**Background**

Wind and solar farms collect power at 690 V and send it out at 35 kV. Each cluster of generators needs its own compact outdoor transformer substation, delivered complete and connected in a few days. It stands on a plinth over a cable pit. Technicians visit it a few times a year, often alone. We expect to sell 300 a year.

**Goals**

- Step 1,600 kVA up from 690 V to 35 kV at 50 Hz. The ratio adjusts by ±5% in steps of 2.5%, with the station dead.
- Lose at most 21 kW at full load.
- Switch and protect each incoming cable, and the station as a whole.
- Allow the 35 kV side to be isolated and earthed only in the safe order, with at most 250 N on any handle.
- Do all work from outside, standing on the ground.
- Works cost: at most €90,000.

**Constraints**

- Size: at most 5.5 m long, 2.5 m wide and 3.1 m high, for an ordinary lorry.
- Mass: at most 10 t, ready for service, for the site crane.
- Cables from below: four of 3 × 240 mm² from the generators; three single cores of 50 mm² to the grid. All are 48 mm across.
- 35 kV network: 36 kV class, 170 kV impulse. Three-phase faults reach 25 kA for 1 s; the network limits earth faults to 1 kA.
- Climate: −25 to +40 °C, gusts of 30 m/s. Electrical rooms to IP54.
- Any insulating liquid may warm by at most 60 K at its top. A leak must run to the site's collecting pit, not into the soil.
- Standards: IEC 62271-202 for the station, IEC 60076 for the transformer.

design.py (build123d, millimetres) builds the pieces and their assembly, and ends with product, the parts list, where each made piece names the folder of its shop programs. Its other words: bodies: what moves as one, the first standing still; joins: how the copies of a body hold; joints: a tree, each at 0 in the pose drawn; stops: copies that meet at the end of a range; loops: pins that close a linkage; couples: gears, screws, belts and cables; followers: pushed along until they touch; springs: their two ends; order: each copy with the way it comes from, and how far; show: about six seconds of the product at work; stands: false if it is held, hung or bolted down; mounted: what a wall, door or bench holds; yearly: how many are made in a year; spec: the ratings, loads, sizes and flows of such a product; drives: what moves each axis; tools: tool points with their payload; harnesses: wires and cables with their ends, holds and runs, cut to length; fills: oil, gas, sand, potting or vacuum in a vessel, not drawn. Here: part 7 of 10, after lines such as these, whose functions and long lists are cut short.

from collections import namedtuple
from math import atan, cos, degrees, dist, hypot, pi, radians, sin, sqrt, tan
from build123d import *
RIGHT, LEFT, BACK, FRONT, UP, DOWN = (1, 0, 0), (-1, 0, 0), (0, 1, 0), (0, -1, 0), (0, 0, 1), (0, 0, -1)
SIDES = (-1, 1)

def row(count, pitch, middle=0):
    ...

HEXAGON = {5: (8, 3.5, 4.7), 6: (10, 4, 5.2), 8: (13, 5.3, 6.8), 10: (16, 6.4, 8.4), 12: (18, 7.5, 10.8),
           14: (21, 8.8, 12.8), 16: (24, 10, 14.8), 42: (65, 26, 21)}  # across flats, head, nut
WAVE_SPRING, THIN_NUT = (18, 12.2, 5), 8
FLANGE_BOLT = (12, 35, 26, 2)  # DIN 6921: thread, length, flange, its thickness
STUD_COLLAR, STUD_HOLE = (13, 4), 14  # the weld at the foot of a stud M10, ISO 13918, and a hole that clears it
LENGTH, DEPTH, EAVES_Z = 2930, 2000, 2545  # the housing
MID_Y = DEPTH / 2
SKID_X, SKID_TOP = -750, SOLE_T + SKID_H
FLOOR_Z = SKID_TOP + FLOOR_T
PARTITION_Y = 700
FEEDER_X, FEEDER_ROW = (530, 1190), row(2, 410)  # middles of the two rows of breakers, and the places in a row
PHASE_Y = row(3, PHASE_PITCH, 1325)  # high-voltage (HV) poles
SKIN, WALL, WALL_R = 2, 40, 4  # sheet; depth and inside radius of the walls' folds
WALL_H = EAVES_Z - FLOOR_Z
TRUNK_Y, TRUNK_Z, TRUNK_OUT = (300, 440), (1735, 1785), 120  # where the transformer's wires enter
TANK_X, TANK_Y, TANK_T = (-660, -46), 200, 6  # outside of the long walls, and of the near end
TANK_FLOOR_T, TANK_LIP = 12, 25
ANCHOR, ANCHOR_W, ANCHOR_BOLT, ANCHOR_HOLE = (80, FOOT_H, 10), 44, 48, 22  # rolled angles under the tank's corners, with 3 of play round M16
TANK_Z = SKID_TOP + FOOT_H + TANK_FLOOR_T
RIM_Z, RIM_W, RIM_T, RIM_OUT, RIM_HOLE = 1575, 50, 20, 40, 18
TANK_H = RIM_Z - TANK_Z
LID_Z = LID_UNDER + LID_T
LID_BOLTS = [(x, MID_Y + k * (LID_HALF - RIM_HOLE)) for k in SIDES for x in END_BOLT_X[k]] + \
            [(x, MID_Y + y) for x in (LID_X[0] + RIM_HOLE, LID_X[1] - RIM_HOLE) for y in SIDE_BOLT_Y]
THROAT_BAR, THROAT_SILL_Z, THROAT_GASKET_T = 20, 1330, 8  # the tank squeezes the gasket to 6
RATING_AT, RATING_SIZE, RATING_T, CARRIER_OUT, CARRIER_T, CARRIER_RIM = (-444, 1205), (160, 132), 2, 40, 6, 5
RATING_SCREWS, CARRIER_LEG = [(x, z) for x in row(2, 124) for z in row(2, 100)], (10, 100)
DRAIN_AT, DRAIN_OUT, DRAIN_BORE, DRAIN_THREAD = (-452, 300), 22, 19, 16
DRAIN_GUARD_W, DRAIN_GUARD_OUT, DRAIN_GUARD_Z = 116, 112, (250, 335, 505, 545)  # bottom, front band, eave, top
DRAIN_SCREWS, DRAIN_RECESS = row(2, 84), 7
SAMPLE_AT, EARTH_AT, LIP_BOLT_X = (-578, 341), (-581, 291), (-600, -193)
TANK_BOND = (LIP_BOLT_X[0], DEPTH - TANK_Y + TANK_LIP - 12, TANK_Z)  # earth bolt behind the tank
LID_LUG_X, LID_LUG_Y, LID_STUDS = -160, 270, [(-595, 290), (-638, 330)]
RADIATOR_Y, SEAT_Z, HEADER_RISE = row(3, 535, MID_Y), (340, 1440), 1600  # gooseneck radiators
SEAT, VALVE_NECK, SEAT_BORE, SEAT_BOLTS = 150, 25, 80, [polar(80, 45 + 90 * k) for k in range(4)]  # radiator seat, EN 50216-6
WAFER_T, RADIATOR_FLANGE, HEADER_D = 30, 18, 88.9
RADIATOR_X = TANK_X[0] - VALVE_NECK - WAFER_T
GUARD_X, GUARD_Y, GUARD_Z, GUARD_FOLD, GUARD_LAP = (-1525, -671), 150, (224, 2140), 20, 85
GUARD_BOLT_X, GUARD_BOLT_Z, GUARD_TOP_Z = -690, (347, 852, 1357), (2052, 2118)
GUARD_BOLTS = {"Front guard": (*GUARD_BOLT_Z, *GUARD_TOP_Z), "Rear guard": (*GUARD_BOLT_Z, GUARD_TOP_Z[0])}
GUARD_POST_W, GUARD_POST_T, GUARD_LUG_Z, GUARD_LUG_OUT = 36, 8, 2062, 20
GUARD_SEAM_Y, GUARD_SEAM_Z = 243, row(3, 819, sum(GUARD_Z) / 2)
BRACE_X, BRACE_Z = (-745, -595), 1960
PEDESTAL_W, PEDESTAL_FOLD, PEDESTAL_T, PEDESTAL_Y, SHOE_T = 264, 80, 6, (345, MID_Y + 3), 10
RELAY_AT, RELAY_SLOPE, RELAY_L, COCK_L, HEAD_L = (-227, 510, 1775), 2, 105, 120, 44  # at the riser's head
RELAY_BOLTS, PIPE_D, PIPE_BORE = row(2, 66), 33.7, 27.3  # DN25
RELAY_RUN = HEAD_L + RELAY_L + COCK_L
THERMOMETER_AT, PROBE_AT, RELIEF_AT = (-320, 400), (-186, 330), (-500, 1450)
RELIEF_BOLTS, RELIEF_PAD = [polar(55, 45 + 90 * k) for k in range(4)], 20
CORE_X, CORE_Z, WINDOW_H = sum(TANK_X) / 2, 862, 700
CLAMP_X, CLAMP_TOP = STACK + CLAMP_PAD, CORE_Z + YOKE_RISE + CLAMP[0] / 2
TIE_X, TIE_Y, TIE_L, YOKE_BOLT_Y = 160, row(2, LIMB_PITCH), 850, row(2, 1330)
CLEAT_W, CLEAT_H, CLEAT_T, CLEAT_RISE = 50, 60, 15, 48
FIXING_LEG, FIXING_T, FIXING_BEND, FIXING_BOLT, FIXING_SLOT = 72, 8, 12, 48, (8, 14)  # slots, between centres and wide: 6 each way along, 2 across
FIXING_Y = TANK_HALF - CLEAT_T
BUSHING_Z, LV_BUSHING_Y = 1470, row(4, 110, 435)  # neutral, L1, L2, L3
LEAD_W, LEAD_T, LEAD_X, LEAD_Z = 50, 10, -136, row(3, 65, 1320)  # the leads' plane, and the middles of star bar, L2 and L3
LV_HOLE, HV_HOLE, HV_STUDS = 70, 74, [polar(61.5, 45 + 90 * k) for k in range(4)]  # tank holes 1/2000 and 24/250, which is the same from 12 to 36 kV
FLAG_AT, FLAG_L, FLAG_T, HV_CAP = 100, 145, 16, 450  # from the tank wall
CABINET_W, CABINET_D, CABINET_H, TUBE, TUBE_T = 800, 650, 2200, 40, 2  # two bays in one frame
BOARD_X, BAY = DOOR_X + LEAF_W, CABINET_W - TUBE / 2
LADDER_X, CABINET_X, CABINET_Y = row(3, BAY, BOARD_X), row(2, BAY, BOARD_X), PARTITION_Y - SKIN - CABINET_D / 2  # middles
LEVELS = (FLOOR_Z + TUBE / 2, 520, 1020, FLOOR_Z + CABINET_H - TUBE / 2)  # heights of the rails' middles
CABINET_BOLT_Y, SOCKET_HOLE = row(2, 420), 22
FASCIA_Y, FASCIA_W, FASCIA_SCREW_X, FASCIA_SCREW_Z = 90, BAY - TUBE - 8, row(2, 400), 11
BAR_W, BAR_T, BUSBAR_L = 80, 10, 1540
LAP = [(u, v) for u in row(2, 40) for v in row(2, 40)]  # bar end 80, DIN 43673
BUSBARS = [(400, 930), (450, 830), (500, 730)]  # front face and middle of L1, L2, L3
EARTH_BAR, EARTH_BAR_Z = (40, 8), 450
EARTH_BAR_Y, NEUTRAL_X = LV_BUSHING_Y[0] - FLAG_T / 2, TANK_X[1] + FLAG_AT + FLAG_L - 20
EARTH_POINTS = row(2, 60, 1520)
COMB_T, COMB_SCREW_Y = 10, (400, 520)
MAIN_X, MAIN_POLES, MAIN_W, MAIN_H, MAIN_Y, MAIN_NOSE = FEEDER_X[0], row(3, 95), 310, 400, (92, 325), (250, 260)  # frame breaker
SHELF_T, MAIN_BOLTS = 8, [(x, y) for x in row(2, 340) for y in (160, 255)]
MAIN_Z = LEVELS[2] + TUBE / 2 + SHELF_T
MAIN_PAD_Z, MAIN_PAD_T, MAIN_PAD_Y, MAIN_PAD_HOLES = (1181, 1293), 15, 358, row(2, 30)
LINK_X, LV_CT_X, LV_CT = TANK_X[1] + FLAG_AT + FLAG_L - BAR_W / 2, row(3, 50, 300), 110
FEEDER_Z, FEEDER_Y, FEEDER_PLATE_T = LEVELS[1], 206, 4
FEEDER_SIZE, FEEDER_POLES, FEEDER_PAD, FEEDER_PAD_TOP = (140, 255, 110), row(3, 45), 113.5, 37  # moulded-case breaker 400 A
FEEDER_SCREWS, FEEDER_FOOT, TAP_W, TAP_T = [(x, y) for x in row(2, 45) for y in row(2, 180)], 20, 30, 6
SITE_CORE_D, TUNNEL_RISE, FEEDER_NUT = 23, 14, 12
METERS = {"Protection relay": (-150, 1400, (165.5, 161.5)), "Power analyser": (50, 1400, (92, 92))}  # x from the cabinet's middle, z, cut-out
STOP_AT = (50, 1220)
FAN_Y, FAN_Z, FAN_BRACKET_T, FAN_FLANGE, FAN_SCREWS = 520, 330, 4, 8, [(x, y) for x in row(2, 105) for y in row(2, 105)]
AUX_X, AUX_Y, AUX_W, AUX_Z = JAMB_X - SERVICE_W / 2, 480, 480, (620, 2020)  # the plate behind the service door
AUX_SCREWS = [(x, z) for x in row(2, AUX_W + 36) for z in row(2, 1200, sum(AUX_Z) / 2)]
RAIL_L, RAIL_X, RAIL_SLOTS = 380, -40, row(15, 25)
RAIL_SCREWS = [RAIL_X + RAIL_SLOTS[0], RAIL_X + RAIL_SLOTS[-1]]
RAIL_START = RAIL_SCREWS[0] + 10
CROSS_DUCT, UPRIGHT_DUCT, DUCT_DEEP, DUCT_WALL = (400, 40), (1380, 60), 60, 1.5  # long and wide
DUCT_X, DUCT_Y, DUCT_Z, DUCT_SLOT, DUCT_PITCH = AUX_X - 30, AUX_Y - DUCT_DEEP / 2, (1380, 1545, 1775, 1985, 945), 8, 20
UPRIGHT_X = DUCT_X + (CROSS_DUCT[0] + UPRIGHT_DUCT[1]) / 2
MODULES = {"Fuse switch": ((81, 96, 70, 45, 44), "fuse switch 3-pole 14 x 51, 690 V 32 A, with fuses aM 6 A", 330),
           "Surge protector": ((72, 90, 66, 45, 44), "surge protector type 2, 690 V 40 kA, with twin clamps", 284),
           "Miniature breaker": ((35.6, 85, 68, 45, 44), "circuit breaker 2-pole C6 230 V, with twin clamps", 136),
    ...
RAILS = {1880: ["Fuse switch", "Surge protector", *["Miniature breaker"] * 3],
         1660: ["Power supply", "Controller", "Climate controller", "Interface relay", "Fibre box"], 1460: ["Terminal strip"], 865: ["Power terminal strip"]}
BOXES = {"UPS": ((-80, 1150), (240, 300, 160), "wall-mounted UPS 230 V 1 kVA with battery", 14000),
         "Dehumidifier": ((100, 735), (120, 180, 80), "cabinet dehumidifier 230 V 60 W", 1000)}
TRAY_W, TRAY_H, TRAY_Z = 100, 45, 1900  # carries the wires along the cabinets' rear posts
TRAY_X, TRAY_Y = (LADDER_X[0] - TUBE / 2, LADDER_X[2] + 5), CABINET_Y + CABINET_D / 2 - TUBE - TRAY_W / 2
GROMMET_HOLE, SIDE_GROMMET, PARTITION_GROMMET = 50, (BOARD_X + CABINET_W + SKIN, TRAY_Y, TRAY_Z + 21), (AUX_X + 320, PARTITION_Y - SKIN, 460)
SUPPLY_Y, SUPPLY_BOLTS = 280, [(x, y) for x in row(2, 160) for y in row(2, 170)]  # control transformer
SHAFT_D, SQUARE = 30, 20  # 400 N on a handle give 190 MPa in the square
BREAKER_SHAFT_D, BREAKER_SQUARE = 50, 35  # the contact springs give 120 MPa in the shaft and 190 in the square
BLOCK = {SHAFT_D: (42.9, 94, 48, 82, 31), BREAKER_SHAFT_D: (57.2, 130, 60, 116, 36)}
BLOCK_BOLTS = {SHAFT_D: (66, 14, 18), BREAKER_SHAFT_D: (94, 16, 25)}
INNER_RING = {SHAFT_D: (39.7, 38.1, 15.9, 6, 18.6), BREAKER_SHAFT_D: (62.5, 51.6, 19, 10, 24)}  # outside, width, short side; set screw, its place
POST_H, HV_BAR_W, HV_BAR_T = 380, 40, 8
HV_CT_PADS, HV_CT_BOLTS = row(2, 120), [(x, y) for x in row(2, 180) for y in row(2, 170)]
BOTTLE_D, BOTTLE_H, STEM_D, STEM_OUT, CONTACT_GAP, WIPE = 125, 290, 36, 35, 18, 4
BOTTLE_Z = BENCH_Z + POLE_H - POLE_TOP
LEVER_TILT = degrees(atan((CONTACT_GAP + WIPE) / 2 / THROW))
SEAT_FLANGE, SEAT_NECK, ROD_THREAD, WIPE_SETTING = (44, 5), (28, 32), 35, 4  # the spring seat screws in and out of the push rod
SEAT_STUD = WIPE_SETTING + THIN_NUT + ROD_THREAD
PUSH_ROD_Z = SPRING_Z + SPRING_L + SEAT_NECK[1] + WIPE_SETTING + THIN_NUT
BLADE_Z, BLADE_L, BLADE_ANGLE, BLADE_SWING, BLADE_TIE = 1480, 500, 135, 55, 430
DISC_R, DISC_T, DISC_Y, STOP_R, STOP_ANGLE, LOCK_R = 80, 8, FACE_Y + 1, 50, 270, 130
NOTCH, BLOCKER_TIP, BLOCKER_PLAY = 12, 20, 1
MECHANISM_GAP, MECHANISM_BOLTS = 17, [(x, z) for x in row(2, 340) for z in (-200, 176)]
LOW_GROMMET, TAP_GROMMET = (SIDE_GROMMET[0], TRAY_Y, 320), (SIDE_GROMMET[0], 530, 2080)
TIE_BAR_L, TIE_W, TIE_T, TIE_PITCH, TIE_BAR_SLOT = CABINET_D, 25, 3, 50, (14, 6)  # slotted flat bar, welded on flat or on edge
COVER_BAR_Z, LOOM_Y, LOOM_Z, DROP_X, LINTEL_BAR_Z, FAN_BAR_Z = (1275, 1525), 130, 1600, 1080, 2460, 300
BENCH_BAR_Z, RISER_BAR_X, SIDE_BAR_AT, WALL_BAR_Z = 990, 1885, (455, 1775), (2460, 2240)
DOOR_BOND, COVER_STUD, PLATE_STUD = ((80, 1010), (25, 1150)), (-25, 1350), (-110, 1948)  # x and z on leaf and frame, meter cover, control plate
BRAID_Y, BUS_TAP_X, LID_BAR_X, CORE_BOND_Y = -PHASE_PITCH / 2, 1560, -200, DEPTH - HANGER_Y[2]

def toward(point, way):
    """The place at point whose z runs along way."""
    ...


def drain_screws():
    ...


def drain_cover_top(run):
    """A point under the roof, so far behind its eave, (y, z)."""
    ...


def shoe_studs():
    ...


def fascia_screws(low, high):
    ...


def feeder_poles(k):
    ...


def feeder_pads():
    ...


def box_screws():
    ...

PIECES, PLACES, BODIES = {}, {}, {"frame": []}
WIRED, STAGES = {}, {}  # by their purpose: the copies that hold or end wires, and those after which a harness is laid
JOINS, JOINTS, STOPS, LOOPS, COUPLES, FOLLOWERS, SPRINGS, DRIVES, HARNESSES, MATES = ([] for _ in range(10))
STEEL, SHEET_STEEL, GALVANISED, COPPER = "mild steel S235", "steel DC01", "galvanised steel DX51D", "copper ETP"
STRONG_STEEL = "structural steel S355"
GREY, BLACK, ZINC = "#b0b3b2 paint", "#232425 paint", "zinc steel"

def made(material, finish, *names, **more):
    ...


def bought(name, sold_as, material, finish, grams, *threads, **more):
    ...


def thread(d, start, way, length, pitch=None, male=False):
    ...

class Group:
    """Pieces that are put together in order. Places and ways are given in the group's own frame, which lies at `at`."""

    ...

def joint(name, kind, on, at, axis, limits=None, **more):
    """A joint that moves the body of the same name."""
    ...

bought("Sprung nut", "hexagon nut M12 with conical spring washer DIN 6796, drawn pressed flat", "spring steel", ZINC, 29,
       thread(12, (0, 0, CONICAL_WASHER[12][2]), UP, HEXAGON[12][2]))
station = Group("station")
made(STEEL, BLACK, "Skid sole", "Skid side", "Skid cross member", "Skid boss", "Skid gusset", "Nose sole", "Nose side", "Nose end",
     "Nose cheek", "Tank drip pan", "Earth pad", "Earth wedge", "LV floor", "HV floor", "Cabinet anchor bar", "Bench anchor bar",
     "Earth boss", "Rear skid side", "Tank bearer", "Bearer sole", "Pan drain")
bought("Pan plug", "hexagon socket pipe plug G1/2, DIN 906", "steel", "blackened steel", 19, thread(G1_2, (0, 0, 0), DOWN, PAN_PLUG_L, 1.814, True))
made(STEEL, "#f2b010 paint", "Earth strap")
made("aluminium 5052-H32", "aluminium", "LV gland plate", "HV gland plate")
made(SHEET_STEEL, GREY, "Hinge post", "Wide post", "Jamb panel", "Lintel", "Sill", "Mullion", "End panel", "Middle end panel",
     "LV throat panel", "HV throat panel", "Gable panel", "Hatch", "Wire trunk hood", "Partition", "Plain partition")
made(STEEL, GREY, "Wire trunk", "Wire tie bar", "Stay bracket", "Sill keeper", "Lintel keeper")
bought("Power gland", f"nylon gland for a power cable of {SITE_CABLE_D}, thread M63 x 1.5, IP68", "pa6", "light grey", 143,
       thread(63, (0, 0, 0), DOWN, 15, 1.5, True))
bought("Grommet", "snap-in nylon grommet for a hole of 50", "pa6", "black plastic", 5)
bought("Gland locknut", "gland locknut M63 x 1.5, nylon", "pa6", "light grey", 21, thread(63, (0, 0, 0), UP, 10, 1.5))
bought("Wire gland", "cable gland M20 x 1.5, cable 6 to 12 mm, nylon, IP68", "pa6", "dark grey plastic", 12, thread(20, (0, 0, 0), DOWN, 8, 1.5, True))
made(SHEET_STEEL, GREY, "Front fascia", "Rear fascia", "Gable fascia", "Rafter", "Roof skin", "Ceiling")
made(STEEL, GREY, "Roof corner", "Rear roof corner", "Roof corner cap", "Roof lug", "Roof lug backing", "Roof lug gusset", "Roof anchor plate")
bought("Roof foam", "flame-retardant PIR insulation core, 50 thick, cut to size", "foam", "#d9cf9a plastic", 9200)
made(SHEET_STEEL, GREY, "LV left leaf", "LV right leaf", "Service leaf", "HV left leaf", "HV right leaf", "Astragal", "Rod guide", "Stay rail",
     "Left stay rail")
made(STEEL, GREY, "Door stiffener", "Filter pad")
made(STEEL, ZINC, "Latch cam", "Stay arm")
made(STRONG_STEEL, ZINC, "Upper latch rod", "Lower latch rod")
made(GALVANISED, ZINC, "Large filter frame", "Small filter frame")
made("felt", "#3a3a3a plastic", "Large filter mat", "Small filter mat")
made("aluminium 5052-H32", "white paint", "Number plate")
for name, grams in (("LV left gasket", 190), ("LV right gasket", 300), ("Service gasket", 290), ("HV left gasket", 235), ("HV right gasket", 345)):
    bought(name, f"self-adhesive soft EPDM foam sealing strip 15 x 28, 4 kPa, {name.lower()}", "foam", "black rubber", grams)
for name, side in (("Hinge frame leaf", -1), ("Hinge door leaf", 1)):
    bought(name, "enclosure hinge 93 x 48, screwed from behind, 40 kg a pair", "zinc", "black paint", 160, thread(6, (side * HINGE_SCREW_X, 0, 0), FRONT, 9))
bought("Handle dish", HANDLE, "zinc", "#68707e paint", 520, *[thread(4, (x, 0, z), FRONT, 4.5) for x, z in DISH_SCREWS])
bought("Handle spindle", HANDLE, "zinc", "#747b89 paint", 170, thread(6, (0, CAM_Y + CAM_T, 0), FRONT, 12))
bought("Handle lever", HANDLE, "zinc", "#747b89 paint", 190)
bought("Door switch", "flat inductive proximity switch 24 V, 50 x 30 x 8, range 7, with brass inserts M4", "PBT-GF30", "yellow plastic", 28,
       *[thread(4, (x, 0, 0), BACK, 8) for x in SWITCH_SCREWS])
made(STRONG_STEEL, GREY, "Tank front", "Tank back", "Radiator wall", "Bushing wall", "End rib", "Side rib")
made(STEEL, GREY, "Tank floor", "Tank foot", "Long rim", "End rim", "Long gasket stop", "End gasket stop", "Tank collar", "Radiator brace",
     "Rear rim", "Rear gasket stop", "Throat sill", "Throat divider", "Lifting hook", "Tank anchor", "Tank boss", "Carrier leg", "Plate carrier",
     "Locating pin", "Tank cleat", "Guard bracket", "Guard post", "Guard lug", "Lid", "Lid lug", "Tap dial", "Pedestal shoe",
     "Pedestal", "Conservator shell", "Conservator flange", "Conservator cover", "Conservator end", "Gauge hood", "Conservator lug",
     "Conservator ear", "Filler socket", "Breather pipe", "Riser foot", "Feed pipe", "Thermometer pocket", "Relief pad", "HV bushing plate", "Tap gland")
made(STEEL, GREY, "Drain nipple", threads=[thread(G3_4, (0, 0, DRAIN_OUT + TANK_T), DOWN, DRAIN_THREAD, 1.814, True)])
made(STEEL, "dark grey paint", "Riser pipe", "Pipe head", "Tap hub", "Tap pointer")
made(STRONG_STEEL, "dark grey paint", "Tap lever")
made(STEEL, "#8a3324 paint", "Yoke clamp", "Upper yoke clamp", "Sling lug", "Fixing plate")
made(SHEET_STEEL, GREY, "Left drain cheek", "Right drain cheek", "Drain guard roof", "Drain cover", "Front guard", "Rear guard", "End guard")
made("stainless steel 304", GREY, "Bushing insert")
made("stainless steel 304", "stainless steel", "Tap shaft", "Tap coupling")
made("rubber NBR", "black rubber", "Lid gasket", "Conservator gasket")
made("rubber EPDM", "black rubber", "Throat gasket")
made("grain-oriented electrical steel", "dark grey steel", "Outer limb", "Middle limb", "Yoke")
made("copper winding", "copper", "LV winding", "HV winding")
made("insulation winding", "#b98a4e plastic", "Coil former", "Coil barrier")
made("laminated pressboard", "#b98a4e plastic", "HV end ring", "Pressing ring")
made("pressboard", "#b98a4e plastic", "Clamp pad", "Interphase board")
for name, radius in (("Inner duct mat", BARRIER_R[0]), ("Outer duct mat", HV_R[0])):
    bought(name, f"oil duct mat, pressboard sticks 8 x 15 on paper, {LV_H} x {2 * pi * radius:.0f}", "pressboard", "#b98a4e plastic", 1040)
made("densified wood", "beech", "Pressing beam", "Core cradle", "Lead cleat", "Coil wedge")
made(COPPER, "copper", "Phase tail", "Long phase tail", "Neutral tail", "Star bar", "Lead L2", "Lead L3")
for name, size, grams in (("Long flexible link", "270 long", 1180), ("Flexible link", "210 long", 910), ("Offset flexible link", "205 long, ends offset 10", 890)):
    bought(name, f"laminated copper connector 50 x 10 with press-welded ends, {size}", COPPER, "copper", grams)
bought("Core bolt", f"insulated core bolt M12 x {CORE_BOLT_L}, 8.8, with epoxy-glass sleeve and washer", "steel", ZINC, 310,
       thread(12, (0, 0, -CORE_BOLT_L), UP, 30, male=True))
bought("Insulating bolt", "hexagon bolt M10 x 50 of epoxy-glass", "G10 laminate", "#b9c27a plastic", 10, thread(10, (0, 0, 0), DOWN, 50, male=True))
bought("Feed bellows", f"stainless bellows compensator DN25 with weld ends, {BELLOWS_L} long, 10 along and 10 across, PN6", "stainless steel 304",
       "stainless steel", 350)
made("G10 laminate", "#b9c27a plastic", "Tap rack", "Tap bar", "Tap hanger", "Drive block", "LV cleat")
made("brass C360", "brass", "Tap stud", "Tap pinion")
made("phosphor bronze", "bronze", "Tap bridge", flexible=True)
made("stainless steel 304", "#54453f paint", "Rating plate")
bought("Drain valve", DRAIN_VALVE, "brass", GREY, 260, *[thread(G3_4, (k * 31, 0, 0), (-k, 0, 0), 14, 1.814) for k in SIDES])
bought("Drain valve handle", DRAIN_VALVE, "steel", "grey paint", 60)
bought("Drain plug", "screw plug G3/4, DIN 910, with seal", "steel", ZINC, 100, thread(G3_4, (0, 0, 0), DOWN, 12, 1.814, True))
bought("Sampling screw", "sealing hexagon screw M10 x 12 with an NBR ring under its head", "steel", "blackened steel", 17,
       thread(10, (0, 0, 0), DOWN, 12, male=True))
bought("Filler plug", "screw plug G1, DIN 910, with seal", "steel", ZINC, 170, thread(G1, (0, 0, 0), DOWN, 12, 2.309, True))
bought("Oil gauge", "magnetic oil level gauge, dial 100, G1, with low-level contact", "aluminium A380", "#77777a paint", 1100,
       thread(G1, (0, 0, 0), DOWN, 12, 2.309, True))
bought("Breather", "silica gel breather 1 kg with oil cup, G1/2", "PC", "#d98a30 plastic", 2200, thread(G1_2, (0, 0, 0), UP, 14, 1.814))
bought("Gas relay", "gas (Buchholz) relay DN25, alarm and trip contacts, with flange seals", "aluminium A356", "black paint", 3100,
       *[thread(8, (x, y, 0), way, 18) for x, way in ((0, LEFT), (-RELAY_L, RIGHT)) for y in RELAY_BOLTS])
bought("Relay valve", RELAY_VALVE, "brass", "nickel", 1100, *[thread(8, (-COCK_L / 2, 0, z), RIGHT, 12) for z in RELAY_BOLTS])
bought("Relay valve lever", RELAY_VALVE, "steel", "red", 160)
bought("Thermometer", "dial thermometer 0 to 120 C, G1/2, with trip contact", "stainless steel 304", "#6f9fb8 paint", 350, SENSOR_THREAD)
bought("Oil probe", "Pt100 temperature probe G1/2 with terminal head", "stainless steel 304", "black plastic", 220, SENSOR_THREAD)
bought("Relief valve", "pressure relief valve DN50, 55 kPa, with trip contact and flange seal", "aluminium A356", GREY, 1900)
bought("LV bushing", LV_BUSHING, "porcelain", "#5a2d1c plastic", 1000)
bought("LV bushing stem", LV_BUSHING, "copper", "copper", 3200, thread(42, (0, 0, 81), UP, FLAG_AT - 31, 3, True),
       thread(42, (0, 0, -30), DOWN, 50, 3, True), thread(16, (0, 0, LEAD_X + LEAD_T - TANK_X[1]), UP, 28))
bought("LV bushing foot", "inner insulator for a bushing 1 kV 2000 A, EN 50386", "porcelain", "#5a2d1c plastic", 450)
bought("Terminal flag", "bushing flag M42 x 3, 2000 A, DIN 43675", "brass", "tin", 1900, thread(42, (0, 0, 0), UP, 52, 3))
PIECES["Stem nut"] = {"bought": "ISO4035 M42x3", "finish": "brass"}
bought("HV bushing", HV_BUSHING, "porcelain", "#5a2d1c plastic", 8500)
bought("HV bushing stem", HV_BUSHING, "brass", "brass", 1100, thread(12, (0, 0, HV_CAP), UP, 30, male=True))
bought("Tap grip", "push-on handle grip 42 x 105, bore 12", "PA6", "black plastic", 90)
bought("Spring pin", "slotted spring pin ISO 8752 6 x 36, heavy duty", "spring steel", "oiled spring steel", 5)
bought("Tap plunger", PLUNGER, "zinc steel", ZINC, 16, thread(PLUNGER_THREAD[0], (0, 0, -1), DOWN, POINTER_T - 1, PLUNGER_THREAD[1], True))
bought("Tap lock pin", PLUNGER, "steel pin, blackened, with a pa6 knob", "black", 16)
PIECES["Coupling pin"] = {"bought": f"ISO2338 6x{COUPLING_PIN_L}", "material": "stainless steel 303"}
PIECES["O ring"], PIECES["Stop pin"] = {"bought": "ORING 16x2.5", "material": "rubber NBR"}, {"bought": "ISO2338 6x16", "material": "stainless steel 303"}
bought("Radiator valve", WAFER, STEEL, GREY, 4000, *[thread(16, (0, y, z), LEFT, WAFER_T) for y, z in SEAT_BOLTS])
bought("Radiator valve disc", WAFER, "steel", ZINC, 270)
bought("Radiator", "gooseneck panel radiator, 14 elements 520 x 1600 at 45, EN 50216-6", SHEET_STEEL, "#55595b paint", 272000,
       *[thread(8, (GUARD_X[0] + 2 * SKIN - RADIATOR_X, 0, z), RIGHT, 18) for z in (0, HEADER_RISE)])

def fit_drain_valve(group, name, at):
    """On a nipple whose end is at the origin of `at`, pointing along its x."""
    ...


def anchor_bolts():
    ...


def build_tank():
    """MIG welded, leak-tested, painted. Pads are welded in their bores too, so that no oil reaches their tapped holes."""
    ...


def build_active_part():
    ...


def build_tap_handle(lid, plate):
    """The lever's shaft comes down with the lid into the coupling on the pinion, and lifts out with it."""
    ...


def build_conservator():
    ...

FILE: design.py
def build_transformer():
    unit = Group("transformer")
    unit.take(build_tank())
    unit.take(build_active_part(), UP, TANK_H + 50)
    for side in SIDES:
        unit.sprung_bolts(10, 20, [(x, MID_Y + side * (FIXING_Y - FIXING_T), CLAMP_TOP + CLEAT_RISE) for x in row(2, 2 * TIE_X, CORE_X)], (0, -side, 0))
    wall = TANK_X[1]
    for y in LV_BUSHING_Y:  # the inner parts are held in place, and the stem is screwed through them
        unit.fit("LV bushing foot", toward((wall - TANK_T, y, BUSHING_Z), LEFT), [(-10, 0, 0), (0, 0, 200)])
        unit.fit("Stem nut", toward((wall - TANK_T - 35, y, BUSHING_Z), LEFT), UP, 200)
        low, _ = unit.unit({"LV bushing": "frame", "LV bushing stem": "frame"}, toward((wall, y, BUSHING_Z), RIGHT), RIGHT, 130)
    unit.sprung_bolts(16, 40, [(LEAD_X, y, BUSHING_Z) for y in LV_BUSHING_Y], LEFT)
    unit.fit("Terminal flag", [toward((wall + FLAG_AT, y, BUSHING_Z), RIGHT) for y in LV_BUSHING_Y], RIGHT)
    for y in PHASE_Y:
        high, _ = unit.unit({"HV bushing": "frame", "HV bushing stem": "frame"}, toward((wall, y, BUSHING_Z), RIGHT), RIGHT, 170)
    for pair in (HV_STUDS[:2], HV_STUDS[2:]):
        unit.nuts(10, [(wall + 14, y + u, BUSHING_Z + v) for y in PHASE_Y for u, v in pair], RIGHT, 30)
    unit.stage("bushings")

    lid, pipe = Group("lid"), Pos(*RELAY_AT) * Rot(0, RELAY_SLOPE, 0)
    plate = lid.fit("Lid", (CORE_X, MID_Y, LID_Z))
    lid.fit("Lid lug", [(LID_LUG_X, LID_LUG_Y, LID_Z), (2 * CORE_X - LID_LUG_X, DEPTH - LID_LUG_Y, LID_Z)], weld=plate)
    lid.fit("Pipe head", pipe, weld=lid.fit("Riser pipe", RELAY_AT, weld=lid.fit("Riser foot", (*RELAY_AT[:2], LID_Z), weld=plate)))
    lid.fit("Thermometer pocket", [(*THERMOMETER_AT, LID_Z), (*PROBE_AT, LID_Z)], weld=plate)
    lid.fit("Relief pad", (*RELIEF_AT, LID_Z), weld=plate)
    lid.tie_bar("lid bar", (LID_BAR_X, MID_Y, LID_Z), FRONT, UP, plate, on_edge=True)
    lid.studs(10, 30, [(x, y, LID_Z) for x, y in shoe_studs() + LID_STUDS], UP, plate)
    build_tap_handle(lid, plate)
    unit.fit("Lid gasket", (CORE_X, MID_Y, RIM_Z + RIM_T))
    unit.take(lid, UP, 150)
    unit.bolts(10, 55, [(x, y, LID_Z) for x, y in LID_BOLTS], UP)
    unit.take(build_conservator())
    for pair, way in ((shoe_studs()[:2], 1), (shoe_studs()[2:], -1)):
        unit.nuts(10, [(x, y, LID_Z + SHOE_T) for x, y in pair], UP)
        unit.reached_by((0, way * 200, 0))
    unit.nuts(10, [(x, y, LID_Z + STUD_COLLAR[1]) for x, y in LID_STUDS], UP, 32)  # the lid's earth terminals
    relay = Group("gas relay", pipe)
    relay.fit("Gas relay", (-HEAD_L / 2, 0, 0))
    centre = (-HEAD_L / 2 - RELAY_L - COCK_L / 2, 0, 0)
    body, lever = relay.unit({"Relay valve": "frame", "Relay valve lever": "relay valve"}, Pos(*centre) * Rot(90, 0, 0), LEFT)
    relay.bolts(8, 25, [(-HEAD_L / 2 - RELAY_L - 12, y, 0) for y in RELAY_BOLTS], LEFT)
    joint("relay valve", "hinge", "frame", relay.point(centre), BACK, [0, 90], holds_by=[lever, body])
    unit.take(relay, BACK, 150)
    for x, way in ((HEAD_L / 2, RIGHT), (-RELAY_RUN - HEAD_L / 2, LEFT)):
        unit.bolts(8, 55, [relay.point((x, y, 0)) for y in RELAY_BOLTS], relay.way(way))
    unit.fit("Thermometer", (*THERMOMETER_AT, LID_Z + 25))
    unit.fit("Oil probe", (*PROBE_AT, LID_Z + 25))
    unit.fit("Relief valve", (*RELIEF_AT, LID_Z + RELIEF_PAD))
    unit.bolts(10, 20, [(RELIEF_AT[0] + x, RELIEF_AT[1] + y, LID_Z + RELIEF_PAD + 10) for x, y in RELIEF_BOLTS], UP)

    radiators = unit.fit("Radiator", [(RADIATOR_X, y, SEAT_Z[0]) for y in RADIATOR_Y], LEFT)
    PIECES["Bolt M16x45"] = {"bought": "ISO4017 M16x45"}
    unit.fit("Bolt M16x45", [toward((RADIATOR_X - RADIATOR_FLANGE, y + u, z + v), LEFT) * Rot(0, 0, 30)
                             for y in RADIATOR_Y for z in SEAT_Z for u, v in SEAT_BOLTS], LEFT, 47)
    unit.bolts(8, 16, [(BRACE_X[0], MID_Y - 3, BRACE_Z)], FRONT)

    face = TANK_Y - CARRIER_OUT - CARRIER_T
    unit.fit("Rating plate", (RATING_AT[0], face, RATING_AT[1]), FRONT)
    unit.screws(6, 10, [(RATING_AT[0] + x, face - RATING_T, RATING_AT[1] + z) for x, z in RATING_SCREWS], FRONT)
    unit.fit("Sampling screw", toward((SAMPLE_AT[0], TANK_Y - 15, SAMPLE_AT[1]), FRONT), FRONT, 20)
    unit.bolts(10, 12, [(EARTH_AT[0], TANK_Y - 15, EARTH_AT[1])], FRONT)
    unit.bolts(10, 12, [(x, TANK_Y - TANK_LIP + 12, TANK_Z) for x in LIP_BOLT_X], UP)
    unit.reached_by((0, -150, 0))
    WIRED["tank bolt"], = unit.bolts(10, 12, [TANK_BOND], UP)
    unit.reached_by((0, 100, 0))
    fit_drain_valve(unit, "drain valve", Pos(DRAIN_AT[0], TANK_Y - DRAIN_OUT, DRAIN_AT[1]) * Rot(0, 0, -90))
    guard = Vector(DRAIN_AT[0], TANK_Y, DRAIN_GUARD_Z[0])
    unit.fit("Drain cover", guard, [(0, 0, -35), (0, -100, 0)])
    unit.steps[-1]["turn"] = {"at": tuple(guard + Vector(0, *drain_cover_top(DRAIN_RECESS))), "axis": LEFT, "angle": 12}
    unit.tapping_screws(13, [p + guard for p in drain_screws()[0]], tuple(drain_screws()[1]))
    MATES.extend([[low, "bushing 1/2000", (wall, LV_BUSHING_Y[-1], BUSHING_Z), LEFT], [high, "bushing 24/250", (wall, PHASE_Y[-1], BUSHING_Z), LEFT],
                  [radiators[1], "radiator", (RADIATOR_X, MID_Y, SEAT_Z[0]), RIGHT]])

    station.fit("Throat gasket", (0, MID_Y, THROAT_SILL_Z), LEFT, glue="HV throat panel-1")
    station.take(unit, [(0, 0, 1), (-600, 0, 0)])
    station.sprung_bolts(16, 40, [(x, y, SKID_TOP + ANCHOR[2]) for x, y in anchor_bolts()], UP)

def build_guard():
    x, low = GUARD_X[0] + SKIN, GUARD_Z[0]
    station.fit("End guard", [(x, y, low) for y in RADIATOR_Y], LEFT)
    station.bolts(8, 16, [(x, y, SEAT_Z[0] + z) for y in RADIATOR_Y for z in (0, HEADER_RISE)], LEFT)
    for piece, y, inward in (("Front guard", GUARD_Y, 1), ("Rear guard", DEPTH - GUARD_Y, -1)):
        way = (0, -inward, 0)
        post = station.fit("Guard post", (GUARD_BOLT_X, y + inward * (SKIN + GUARD_POST_T / 2), low), way)
        if inward > 0:  # the guard's earthing screw, with a lock nut behind its lug
            station.fit("Guard lug", (GUARD_X[1] - 1, y + SKIN + GUARD_POST_T, GUARD_LUG_Z), BACK, 30, weld=post)
            station.bolts(10, 35, [(GUARD_X[1] + 11, y + SKIN + GUARD_POST_T + GUARD_LUG_OUT, GUARD_LUG_Z)], RIGHT, 22)
        station.fit(piece, (GUARD_X[0], y, low), way)
        station.bolts(8, 25, [(GUARD_BOLT_X, y, z) for z in GUARD_BOLT_Z], way)
        station.bolts(8, 16, [(GUARD_BOLT_X, y, z) for z in GUARD_BOLTS[piece] if z in GUARD_TOP_Z], way)
    station.tapping_screws(13, [(GUARD_X[0], y, z) for y in (RADIATOR_Y[0] - GUARD_SEAM_Y, RADIATOR_Y[2] + GUARD_SEAM_Y) for z in GUARD_SEAM_Z], LEFT)


# ---------------------------------------------------------------- LV switchgear
LIGHT = "#cfd1cd paint"
made(STEEL, LIGHT, "Cabinet post", "Cabinet side rail", "Cabinet cross rail", "Breaker shelf", "Feeder plate")
made(SHEET_STEEL, LIGHT, "Feeder cover", "Breaker cover", "Meter cover", "Cabinet side", "Fan bracket", "Wire tray")
made(GALVANISED, ZINC, "Control plate")
made("GPO-3 laminate", "#a8322a plastic", "Busbar comb")
made(COPPER, "copper", "Earth bar", "Neutral link",
     *[f"{bar} L{k}" for bar in ("Busbar", "Bus riser", "Bus dropper", "Bus link", "Feeder tap") for k in (1, 2, 3)])
FRAME_BREAKER, FEEDER_BREAKER = "air circuit breaker 3-pole 690 V 2000 A 50 kA, fixed, with shunt trip", "moulded-case breaker 3-pole 690 V 400 A 50 kA"
bought("Frame breaker", FRAME_BREAKER, "BMC", "dark grey plastic", 39000)
bought("Frame breaker pads", FRAME_BREAKER, "silver-plated copper", "silver", 2400)
bought("Feeder breaker", FEEDER_BREAKER, "BMC", "dark grey plastic", 3510)
bought("Feeder breaker pads", FEEDER_BREAKER, "silver-plated copper", "silver", 161, *[thread(10, p, DOWN, FEEDER_NUT) for p in feeder_pads()[1::2]])
bought("LV current transformer", "current transformer 1500/5, window 81 x 11", "PC V0 with iron and copper", "black plastic", 900,
       thread(5, (0, 0, LV_CT / 2 + 6), DOWN, 20))
bought("Protection relay", "protection relay 4U, 230 V 15 W", "PC V0 with boards", "black plastic", 2680)
bought("Power analyser", "power analyser 96 x 96, 230 V 5 W", "PC V0 with boards", "black plastic", 303)
bought("Stop button", "emergency stop button 22 mm, 40 mm head, twist release, 2 NC", "pa6", "red plastic", 56, thread(22, (0, 0, 0), DOWN, 13, 1.5, True))
bought("Stop button nut", "ring nut M22 x 1.5", "pa6", "grey plastic", 4, thread(22, (0, 0, 0), UP, 6, 1.5))
FAN = "axial fan with shaded-pole motor and two finger guards, 120 x 120 x 38, 230 V 20 W, 160 m3/h"
bought("Fan frame", FAN, "die-cast aluminium", "black paint", 341)
bought("Fan rotor", FAN, "steel hub with pa6 blades", "dark grey plastic", 209)
bought("DIN rail", f"slotted hat rail 35 x 7.5, EN 60715, {RAIL_L} long", GALVANISED, ZINC, 127)
for name, (length, wide), grams in (("Cross duct", CROSS_DUCT, 130), ("Upright duct", UPRIGHT_DUCT, 550)):
    bought(name, f"self-adhesive slotted wiring duct {wide} x {DUCT_DEEP} with cover, {length} long", "PVC", "grey plastic", grams)
bought("Control transformer", "control transformer 690 / 230 V 2 kVA", "steel and copper", "dark grey paint", 24000)
for name, (*_, sold_as, grams) in (MODULES | BOXES).items():
    bought(name, sold_as, "PA6-GF30 V0", "light grey plastic", grams)


def build_ladder(x):
    ladder, front = Group(f"ladder at {x:.0f}", Pos(x, 0)), CABINET_Y - CABINET_D / 2
    post = ladder.fit("Cabinet post", (0, front + TUBE / 2, FLOOR_Z))
    rails = ladder.fit("Cabinet side rail", [toward((0, front + TUBE, z), BACK) for z in LEVELS], BACK, weld=post)
    rear = ladder.fit("Cabinet post", (0, front + CABINET_D - TUBE / 2, FLOOR_Z), BACK)
    JOINS.extend([rear, rail, "weld"] for rail in rails)
    return ladder, rails


def build_cabinet_frame(board):
    """Three ladders and the rails between them, welded of tube."""
    ladder, left = build_ladder(LADDER_X[0])
    board.take(ladder)
    for k, x in enumerate(CABINET_X):
        feeder, fan, shelf = (FEEDER_Y + FEEDER_PLATE_T, 1), (FAN_Y + 92, 0), [(FASCIA_Y, 2), (MAIN_Y[1] - TUBE, 2)]  # y, level
        across = [(FASCIA_Y, 0), (FASCIA_Y, 3), feeder, fan, *shelf[:2 - k]]  # only the first bay has a shelf
        rails = board.fit("Cabinet cross rail", [toward((LADDER_X[k] + TUBE / 2, y + TUBE / 2, LEVELS[level]), RIGHT) for y, level in across], RIGHT,
                          weld=[left[level] for _, level in across])
        ladder, left = build_ladder(LADDER_X[k + 1])
        board.take(ladder, RIGHT)
        JOINS.extend([rail, left[level], "weld"] for rail, (_, level) in zip(rails, across))
        rail = dict(zip(across, rails))
        board.fit("Feeder plate", (FEEDER_X[k], FEEDER_Y, FEEDER_Z), FRONT, 200, weld=rail[feeder])
        board.fit("Fan bracket", (x, FAN_Y, FAN_Z), weld=rail[fan])
        if k == 0:
            JOINS.append([board.fit("Breaker shelf", (MAIN_X, MAIN_Y[0], MAIN_Z), weld=rail[shelf[0]]), rail[shelf[1]], "weld"])
            WIRED["shelf rail"] = rail[shelf[0]]
    tray = board.fit("Wire tray", (TRAY_X[0], TRAY_Y, TRAY_Z), LEFT, 1700)
    JOINS.extend([tray, f"Cabinet post-{k}", "weld"] for k in (2, 4, 6))
    WIRED["LV tray"] = tray


def weld_tie_bars(board):
    """Flat bars on the cabinets' frame, to which the looms are tied."""
    left, right = LADDER_X[0] + TUBE / 2, LADDER_X[2] - TUBE / 2
    posts, over = (lambda *numbers: [f"Cabinet post-{k}" for k in numbers]), LOOM_Z + TIE_W / 2
    board.tie_bar("entry bar", (left, CABINET_Y, sum(TRUNK_Z) / 2), BACK, RIGHT, *posts(1, 2))
    side = board.tie_bar("left bar", (left, CABINET_Y, LOOM_Z), FRONT, RIGHT, *posts(1, 2))
    board.earth_stud("star point stud", (left, CABINET_Y + (CABINET_D - TUBE) / 2, LOOM_Z + 40), RIGHT, *posts(2))
    front = board.tie_bar("front bar", (left + TIE_BAR_L / 2, LOOM_Y, over), RIGHT, UP, side)
    board.tie_bar("standing bar", (left + TIE_BAR_L - 5, LOOM_Y - TIE_W / 2, LEVELS[2] + (TUBE + TIE_BAR_L) / 2), UP, FRONT, front, WIRED["shelf rail"])
    board.tie_bar("drop bar", (DROP_X, TRAY_Y - TRAY_W / 2, TRAY_Z + TRAY_H - TIE_BAR_L / 2), UP, FRONT, WIRED["LV tray"])
    board.tie_bar("right bar", (right, CABINET_Y, COVER_BAR_Z[0]), BACK, LEFT, *posts(5, 6))
    board.tie_bar("upright bar", (right, TRAY_Y, LEVELS[1] + (TIE_BAR_L - TUBE) / 2), DOWN, LEFT, "Cabinet side rail-10", "Cabinet side rail-11")
    for k, x in enumerate(row(2, TIE_BAR_L, right - 5 - TIE_BAR_L), 1):
        board.tie_bar(f"fan bar {k}", (x, FAN_Y + 80 + FAN_BRACKET_T, FAN_BAR_Z), RIGHT, BACK, f"Fan bracket-{k}")


def equip_cabinets(board):
    for x, side in zip(LADDER_X, (1, -1, -1)):
        face = x + side * (TUBE / 2 + COMB_T)
        board.fit("Busbar comb", (face - side * COMB_T / 2, CABINET_Y, EARTH_BAR_Z), (side, 0, 0))
        board.tapping_screws(19, [(face, y, z) for y in COMB_SCREW_Y for z in LEVELS[1:3]], (side, 0, 0))
    feeders = [middle + x for middle in FEEDER_X for x in FEEDER_ROW]
    for x in feeders:
        board.unit({"Feeder breaker": "frame", "Feeder breaker pads": "frame"}, toward((x, FEEDER_Y, FEEDER_Z), FRONT), FRONT, 200)
    board.screws(5, 25, [(x + u, FEEDER_Y - FEEDER_FOOT, FEEDER_Z + v) for x in feeders for u, v in FEEDER_SCREWS[::3]], FRONT)  # two of four each
    for k, x in enumerate(CABINET_X, 1):
        fan = f"fan {k}"
        motor = board.unit({"Fan frame": "frame", "Fan rotor": fan}, (x, FAN_Y, FAN_Z))
        board.screws(4, 12, [(x + u, FAN_Y + v, FAN_Z + FAN_FLANGE) for u, v in FAN_SCREWS[::3]], UP)
        joint(fan, "hinge", "frame", (x, FAN_Y, FAN_Z + 20), UP)
        DRIVES.append({"joint": fan, "by": motor, "rated": 0.015, "peak": 0.02, "speed": 16200, "brake": False})


def cover_lv_board(board):
    face, y = FASCIA_Y - SKIN, FASCIA_Y - SKIN / 2
    meters = Group("meter cover", Pos(CABINET_X[1], 0))
    cover = meters.fit("Meter cover", (0, y, LEVELS[2]))
    for purpose, z in zip(("lower cover bar", "upper cover bar"), COVER_BAR_Z):
        meters.tie_bar(purpose, (0, FASCIA_Y, z), RIGHT, BACK, cover, on_edge=True)
    meters.earth_stud("cover stud", (COVER_STUD[0], FASCIA_Y, COVER_STUD[1]), BACK, cover)
    for name, (x, z, _) in METERS.items():
        meters.fit(name, toward((x, face, z), FRONT), FRONT, 200, snap=cover)
    meters.fit("Stop button", toward((STOP_AT[0], face, STOP_AT[1]), FRONT), FRONT)
    meters.fit("Stop button nut", toward((STOP_AT[0], FASCIA_Y, STOP_AT[1]), BACK), BACK)
    board.take(meters, FRONT, 250)
    board.fit("Breaker cover", (CABINET_X[0], y, LEVELS[2]), FRONT)
    board.fit("Feeder cover", [Pos(x, y, LEVELS[0]) * Rot(0, 0, turn) for x, turn in zip(CABINET_X, (0, 180))], FRONT)
    board.tapping_screws(13, [(middle + x, face, z) for middle in CABINET_X for ends in ((0, 2), (2, 3)) for x, z in fascia_screws(*ends)], FRONT)


def build_lv_board():
    board, end = Group("LV board"), BOARD_X + CABINET_W
    build_cabinet_frame(board)
    weld_tie_bars(board)
    sheet = Group("cabinet side", Pos(end, 0))
    side = sheet.fit("Cabinet side", (0, CABINET_Y, FLOOR_Z))
    sheet.tie_bar("tap bar", (0, TAP_GROMMET[1], LOOM_Z), UP, LEFT, side, on_edge=True)
    sheet.tie_bar("top bar", (SKIN, CABINET_Y, LEVELS[3] - 30), BACK, RIGHT, side, on_edge=True)
    sheet.tie_bar("side bar", (SKIN, *SIDE_BAR_AT), DOWN, RIGHT, side, on_edge=True)
    board.take(sheet, RIGHT)
    JOINS.extend([side, f"Cabinet post-{k}", "weld"] for k in (5, 6))
    equip_cabinets(board)
    board.fit("Grommet", [toward(p, RIGHT) for p in (SIDE_GROMMET, LOW_GROMMET, TAP_GROMMET)], RIGHT, snap=side)
    board.fit("Earth bar", (BOARD_X, EARTH_BAR_Y, EARTH_BAR_Z), LEFT, 1600)
    small, large = [(x, EARTH_BAR_Y + EARTH_BAR[1], EARTH_BAR_Z) for x in EARTH_POINTS]
    WIRED["earth bar bolts"] = board.bolts(8, 12, [small], BACK) + board.bolts(12, 45, [large], BACK, EARTH_BAR[1], True)
    board.unit({"Frame breaker": "frame", "Frame breaker pads": "frame"}, (MAIN_X, MAIN_Y[0], MAIN_Z), FRONT, 400)
    board.bolts(8, 16, [(MAIN_X + x, y, MAIN_Z + 6) for x, y in MAIN_BOLTS], UP)
    pad_y = FEEDER_Y - FEEDER_PAD_TOP
    for k, (y, z) in enumerate(BUSBARS):
        pole = MAIN_X + MAIN_POLES[k]
        board.fit(f"Busbar L{k + 1}", (BOARD_X, y, z), LEFT, 1600)
        board.fit(f"Bus riser L{k + 1}", (pole, MAIN_PAD_Y, MAIN_PAD_Z[0]), BACK, 400)
        board.bolts(12, 45, [(pole + x, MAIN_PAD_Y, MAIN_PAD_Z[0] - BAR_T) for x in MAIN_PAD_HOLES], DOWN, BAR_T + MAIN_PAD_T, True)
        board.bolts(12, 45, [(pole + u, y, z + v) for u, v in LAP[::3]], FRONT, 2 * BAR_T, True)
        board.fit(f"Feeder tap L{k + 1}", [(x, pad_y, FEEDER_Z + FEEDER_PAD) for x in feeder_poles(k)], FRONT, 480)
        board.sprung_bolts(10, 20, [p for x in feeder_poles(k) for p in ((x, pad_y - TAP_T, FEEDER_Z + FEEDER_PAD), (x, y - TAP_T, z))], FRONT)
        WIRED[f"bus tap L{k + 1}"], = board.sprung_bolts(10, 20, [(BUS_TAP_X, y + BAR_T, z)], BACK)
    cover_lv_board(board)
    board.stage("LV board")
    station.take(board, UP, WALL_H + 20)
    for x, inward in zip(LADDER_X[::2], (1, -1)):
        for y in CABINET_BOLT_Y:
            station.bolts(8, 25, [(x, CABINET_Y + y, FLOOR_Z + TUBE_T)], UP)
            station.reached_by((0, 0, 68), (inward * 170, 0, 0), (0, TRAY_Y - 80 - CABINET_Y - y, 0), (0, 0, WALL_H))


def build_controls():
    plate = Group("control plate", Pos(AUX_X, AUX_Y))
    sheet = plate.fit("Control plate", (0, 0, AUX_Z[0]))
    plate.earth_stud("plate stud", (PLATE_STUD[0], 0, PLATE_STUD[1]), FRONT, sheet)
    rails = plate.fit("DIN rail", [toward((RAIL_X, 0, z), FRONT) for z in RAILS], FRONT)
    plate.tapping_screws(13, [(x, -1, z) for x in RAIL_SCREWS for z in RAILS], FRONT)
    for rail, (z, names) in zip(rails, RAILS.items()):
        x = RAIL_START
        for name in ("End stop", *names, "End stop"):
            wide = MODULES[name][0][0]
            plate.fit(name, toward((x + wide / 2, -2, z), FRONT), RIGHT, RAIL_L, **({"clamp": rail} if name == "End stop" else {}))
            x += wide
    plate.fit("Cross duct", [toward((DUCT_X - AUX_X, 0, z), FRONT) for z in DUCT_Z], FRONT, glue=sheet)
    plate.fit("Upright duct", toward((UPRIGHT_X - AUX_X, 0, sum(AUX_Z) / 2), FRONT) * Rot(0, 0, 90), FRONT, glue=sheet)
    for name, ((x, z), *_) in BOXES.items():
        plate.fit(name, toward((x, 0, z), FRONT), FRONT)
    plate.tapping_screws(13, [(x, -SKIN, z) for x, z in box_screws()], FRONT)
    plate.stage("control plate")
    station.fit("Control transformer", (AUX_X, SUPPLY_Y, FLOOR_Z))
    station.screws(6, 10, [(AUX_X + x, SUPPLY_Y + y, FLOOR_Z + 3) for x, y in SUPPLY_BOLTS], UP)
    station.take(plate, UP, 2000)
    station.tapping_screws(13, [(AUX_X + x, PARTITION_Y - 2 * SKIN, z) for x, z in AUX_SCREWS], FRONT)
    station.stage("controls")
    MATES.append([rails[2], "DIN rail"])


def connect_lv():
    """From the bushings to the frame breaker."""
    station.fit("Neutral link", (NEUTRAL_X, EARTH_BAR_Y, EARTH_BAR_Z), UP, 2100)
    station.bolts(12, 45, [(NEUTRAL_X, EARTH_BAR_Y - EARTH_BAR[1], z) for z in row(2, 40, BUSHING_Z)], FRONT, EARTH_BAR[1] + FLAG_T, True)
    station.bolts(12, 45, [(NEUTRAL_X, EARTH_BAR_Y - EARTH_BAR[1], EARTH_BAR_Z)], FRONT)
    station.reached_by((0, -50, 0))
    station.fit("Sprung nut", toward((NEUTRAL_X, EARTH_BAR_Y + EARTH_BAR[1], EARTH_BAR_Z), BACK), BACK, 400)
    for k in (2, 1, 0):
        y, pole = LV_BUSHING_Y[k + 1] + FLAG_T / 2, MAIN_X + MAIN_POLES[k]
        link = Group(f"link L{k + 1}")
        bar = link.fit(f"Bus link L{k + 1}", (LINK_X, y, BUSHING_Z))
        link.fit("LV current transformer", (LV_CT_X[k], y + BAR_T / 2, BUSHING_Z), LEFT, 300)
        link.screws(5, 25, [(LV_CT_X[k], y + BAR_T / 2, BUSHING_Z + BAR_W / 2 + 25)], UP)
        link.fit(f"Bus dropper L{k + 1}", (pole, MAIN_PAD_Y, MAIN_PAD_Z[1] + MAIN_PAD_T), BACK, solder=bar)
        past_tray = [(0, 0, 300), (0, 450 - y, 0), (0, 0, 1000)]
        station.take(link, past_tray)
        station.bolts(12, 45, [(LINK_X + u, y - FLAG_T, BUSHING_Z + v) for u, v in LAP], FRONT)
        station.reached_by(*past_tray)
        station.fit("Sprung nut", [toward((LINK_X + u, y + BAR_T, BUSHING_Z + v), BACK) for u, v in LAP], BACK, 21)
        station.reached_by(*past_tray)
        station.bolts(12, 45, [(pole + x, MAIN_PAD_Y, MAIN_PAD_Z[1] + MAIN_PAD_T + BAR_T) for x in MAIN_PAD_HOLES], UP, BAR_T + MAIN_PAD_T, True)
        station.reached_by((0, 60, 0), (MAIN_W / 2 + 50 - MAIN_POLES[k], 0, 0), (0, 0, 1400))
    station.stage("LV links")
    MATES.append([bar, "bar end 80"])


# ---------------------------------------------------------------- HV switchgear
EPOXY = "#8e2f22 plastic"
made(STEEL, "#3c6ea5 paint", "Bench rail", "Insulator beam", "Transformer beam", "Pole beam", "Bench leg", "Bench foot", "Barrier cleat")
made(STEEL, ZINC, "Earthing arm", "Disconnector crank")
made(STEEL, LIGHT, "Interlock plate")
made(STRONG_STEEL, ZINC, "Hand shaft", "Breaker shaft", "Breaker lever", "Earthing handle", "Disconnector handle", "Breaker disc",
     "Breaker blocking bar", "Earthing blocking bar")
made("steel C45", ZINC, "Spring seat", threads=[thread(16, (0, 0, SEAT_NECK[1]), UP, SEAT_STUD, male=True), thread(12, (0, 0, 0), UP, 21)])
made("steel C45", ZINC, "Trunnion")
made("spring steel", "blackened steel", "Contact spring")
made(SHEET_STEEL, LIGHT, "Operating panel", "Screen cheek", "Screen header", "HV screen")
made("PC", "clear", "Screen window")
made("GPO-3 laminate", "#a8322a plastic", "Phase barrier")
made("G10 laminate", "#b9c27a plastic", "Insulating link")
made("G10 laminate", "#b9c27a plastic", "Push rod", threads=[thread(16, (0, 0, z), way, ROD_THREAD + WIPE_SETTING + 4)
                                                             for z, way in ((0, UP), (BOTTLE_Z - BOTTLE_H - STEM_OUT - PUSH_ROD_Z, DOWN))])
made("cast epoxy", EPOXY, "Breaker pole")
made("brass C360", "brass", "Blade spacer", "Blade stop")
made(COPPER, "copper", "Earthing blade", "Disconnector blade", "Earthing tongue", "Hinge tongue", "Contact tongue", "Bushing bar", "Breaker bar",
     "Pole bar", "Cable bar", "Pole terminal", "Sliding contact")
BEARINGS = {SHAFT_D: ("Pillow block", "Bearing ring", "Grub screw"), BREAKER_SHAFT_D: ("Large pillow block", "Large bearing ring", "Large grub screw")}

for d, (housing, inner, grub) in BEARINGS.items():
    (pitch, bolt, deep), (outside, _, _, screw, place) = BLOCK_BOLTS[d], INNER_RING[d]
    sold_as = f"pillow block UCPA{200 + d // 5}, shaft {d}, {BLOCK[d][0]} high, tapped M{bolt} at {pitch}"
    bought(housing, sold_as, "cast iron", "green paint", 1060 if d == SHAFT_D else 2350, *[thread(bolt, (x, 0, 0), UP, deep) for x in row(2, pitch)])
    bought(inner, sold_as, "bearing steel 100Cr6", "bright steel", 140 if d == SHAFT_D else 440,
           thread(screw, (0, -place, BLOCK[d][0] + d / 2), UP, (outside - d) / 2 - 0.05))
    PIECES[grub] = {"bought": f"ISO4026 M{screw}x{screw}"}
bought("Flange bolt", "hexagon flange bolt M12 x 35, DIN 6921, 8.8", "steel", ZINC, 52, thread(12, (0, 0, 0), DOWN, FLANGE_BOLT[1], male=True))
BOTTLE = "vacuum interrupter 36 kV 2000 A 31.5 kA"
bought("Vacuum bottle", BOTTLE, "ceramic and stainless", "white", 8280, thread(16, (0, 0, 0), UP, 25))
bought("Vacuum bottle stem", BOTTLE, "silver-plated copper", "silver", 635, thread(16, (0, 0, BOTTLE_H + STEM_OUT), DOWN, 25))
bought("Contact nut", "self-locking nut M10 with a wave spring 18 x 13, pressed from 9 to 5, 110 N", "spring steel", ZINC, 13,
       thread(10, (0, 0, WAVE_SPRING[2]), UP, HEXAGON[10][2]))
bought("Contact band", "louvred contact band 17.5 wide, silver-plated, 1250 A", "beryllium copper", "silver", 6, flexible=True)
POST_THREADS = [thread(12, (0, 0, 0), UP, 25), thread(12, (0, 0, POST_H), DOWN, 25)]
bought("Voltage sensor", "capacitive voltage sensor insulator 40.5 kV", "cast epoxy", EPOXY, 3400, *POST_THREADS)
bought("Post insulator", "indoor post insulator 40.5 kV, 380 high, M12", "cast epoxy", EPOXY, 3100, *POST_THREADS)
bought("Surge arrester", "metal-oxide surge arrester 51 kV 10 kA", "silicone over zinc oxide", "grey plastic", 4500, *POST_THREADS)
HV_CT = "cast-resin current transformer 40.5 kV, 50/5"
bought("HV current transformer", HV_CT, "cast epoxy", EPOXY, 28000)
bought("HV current transformer pads", HV_CT, "copper", "copper", 490, *[thread(12, (x, 0, POST_H), DOWN, 12) for x in HV_CT_PADS])
MECHANISM = "motor-wound spring actuator for a 40.5 kV vacuum breaker, 230 V 70 W, with opening spring, latch, dashpot, and closing and trip coils"
bought("Spring mechanism", MECHANISM, "steel", "dark grey paint", 38000, *[thread(10, (x, 0, z), BACK, 22) for x, z in MECHANISM_BOLTS])
bought("Mechanism output", MECHANISM, "steel", "bright steel", 600)
bought("Room heater", "anti-condensation heater 230 V 150 W with thermostat and thermal fuse", "aluminium", "aluminium", 1100)
bought("Interlock switch", "flat inductive proximity switch 24 V, 40 x 16 x 8, range 4", "PBT-GF30", "yellow plastic", 15)
bought("Knob", "tapered handle 28 x 70 with stud M8", "bakelite", "black plastic", 50, thread(8, (0, 0, 0), DOWN, DISC_T, male=True))
bought("Switch lock pin", "detent pin 8 x 16 with knob", "stainless steel 304", "red plastic", 28)
HV_ROOM = Pos(0, PHASE_Y[1])
BREAKER_OPEN = {"breaker": 2 * LEVER_TILT}
DISCONNECTOR_FREE = {**BREAKER_OPEN, "breaker interlock": NOTCH, "disconnector pin": 16}
DISCONNECTOR_OPEN = {**DISCONNECTOR_FREE, "disconnector": BLADE_SWING}
EARTHING_FREE = {**DISCONNECTOR_OPEN, "earthing interlock": NOTCH, "earthing switch pin": 16}
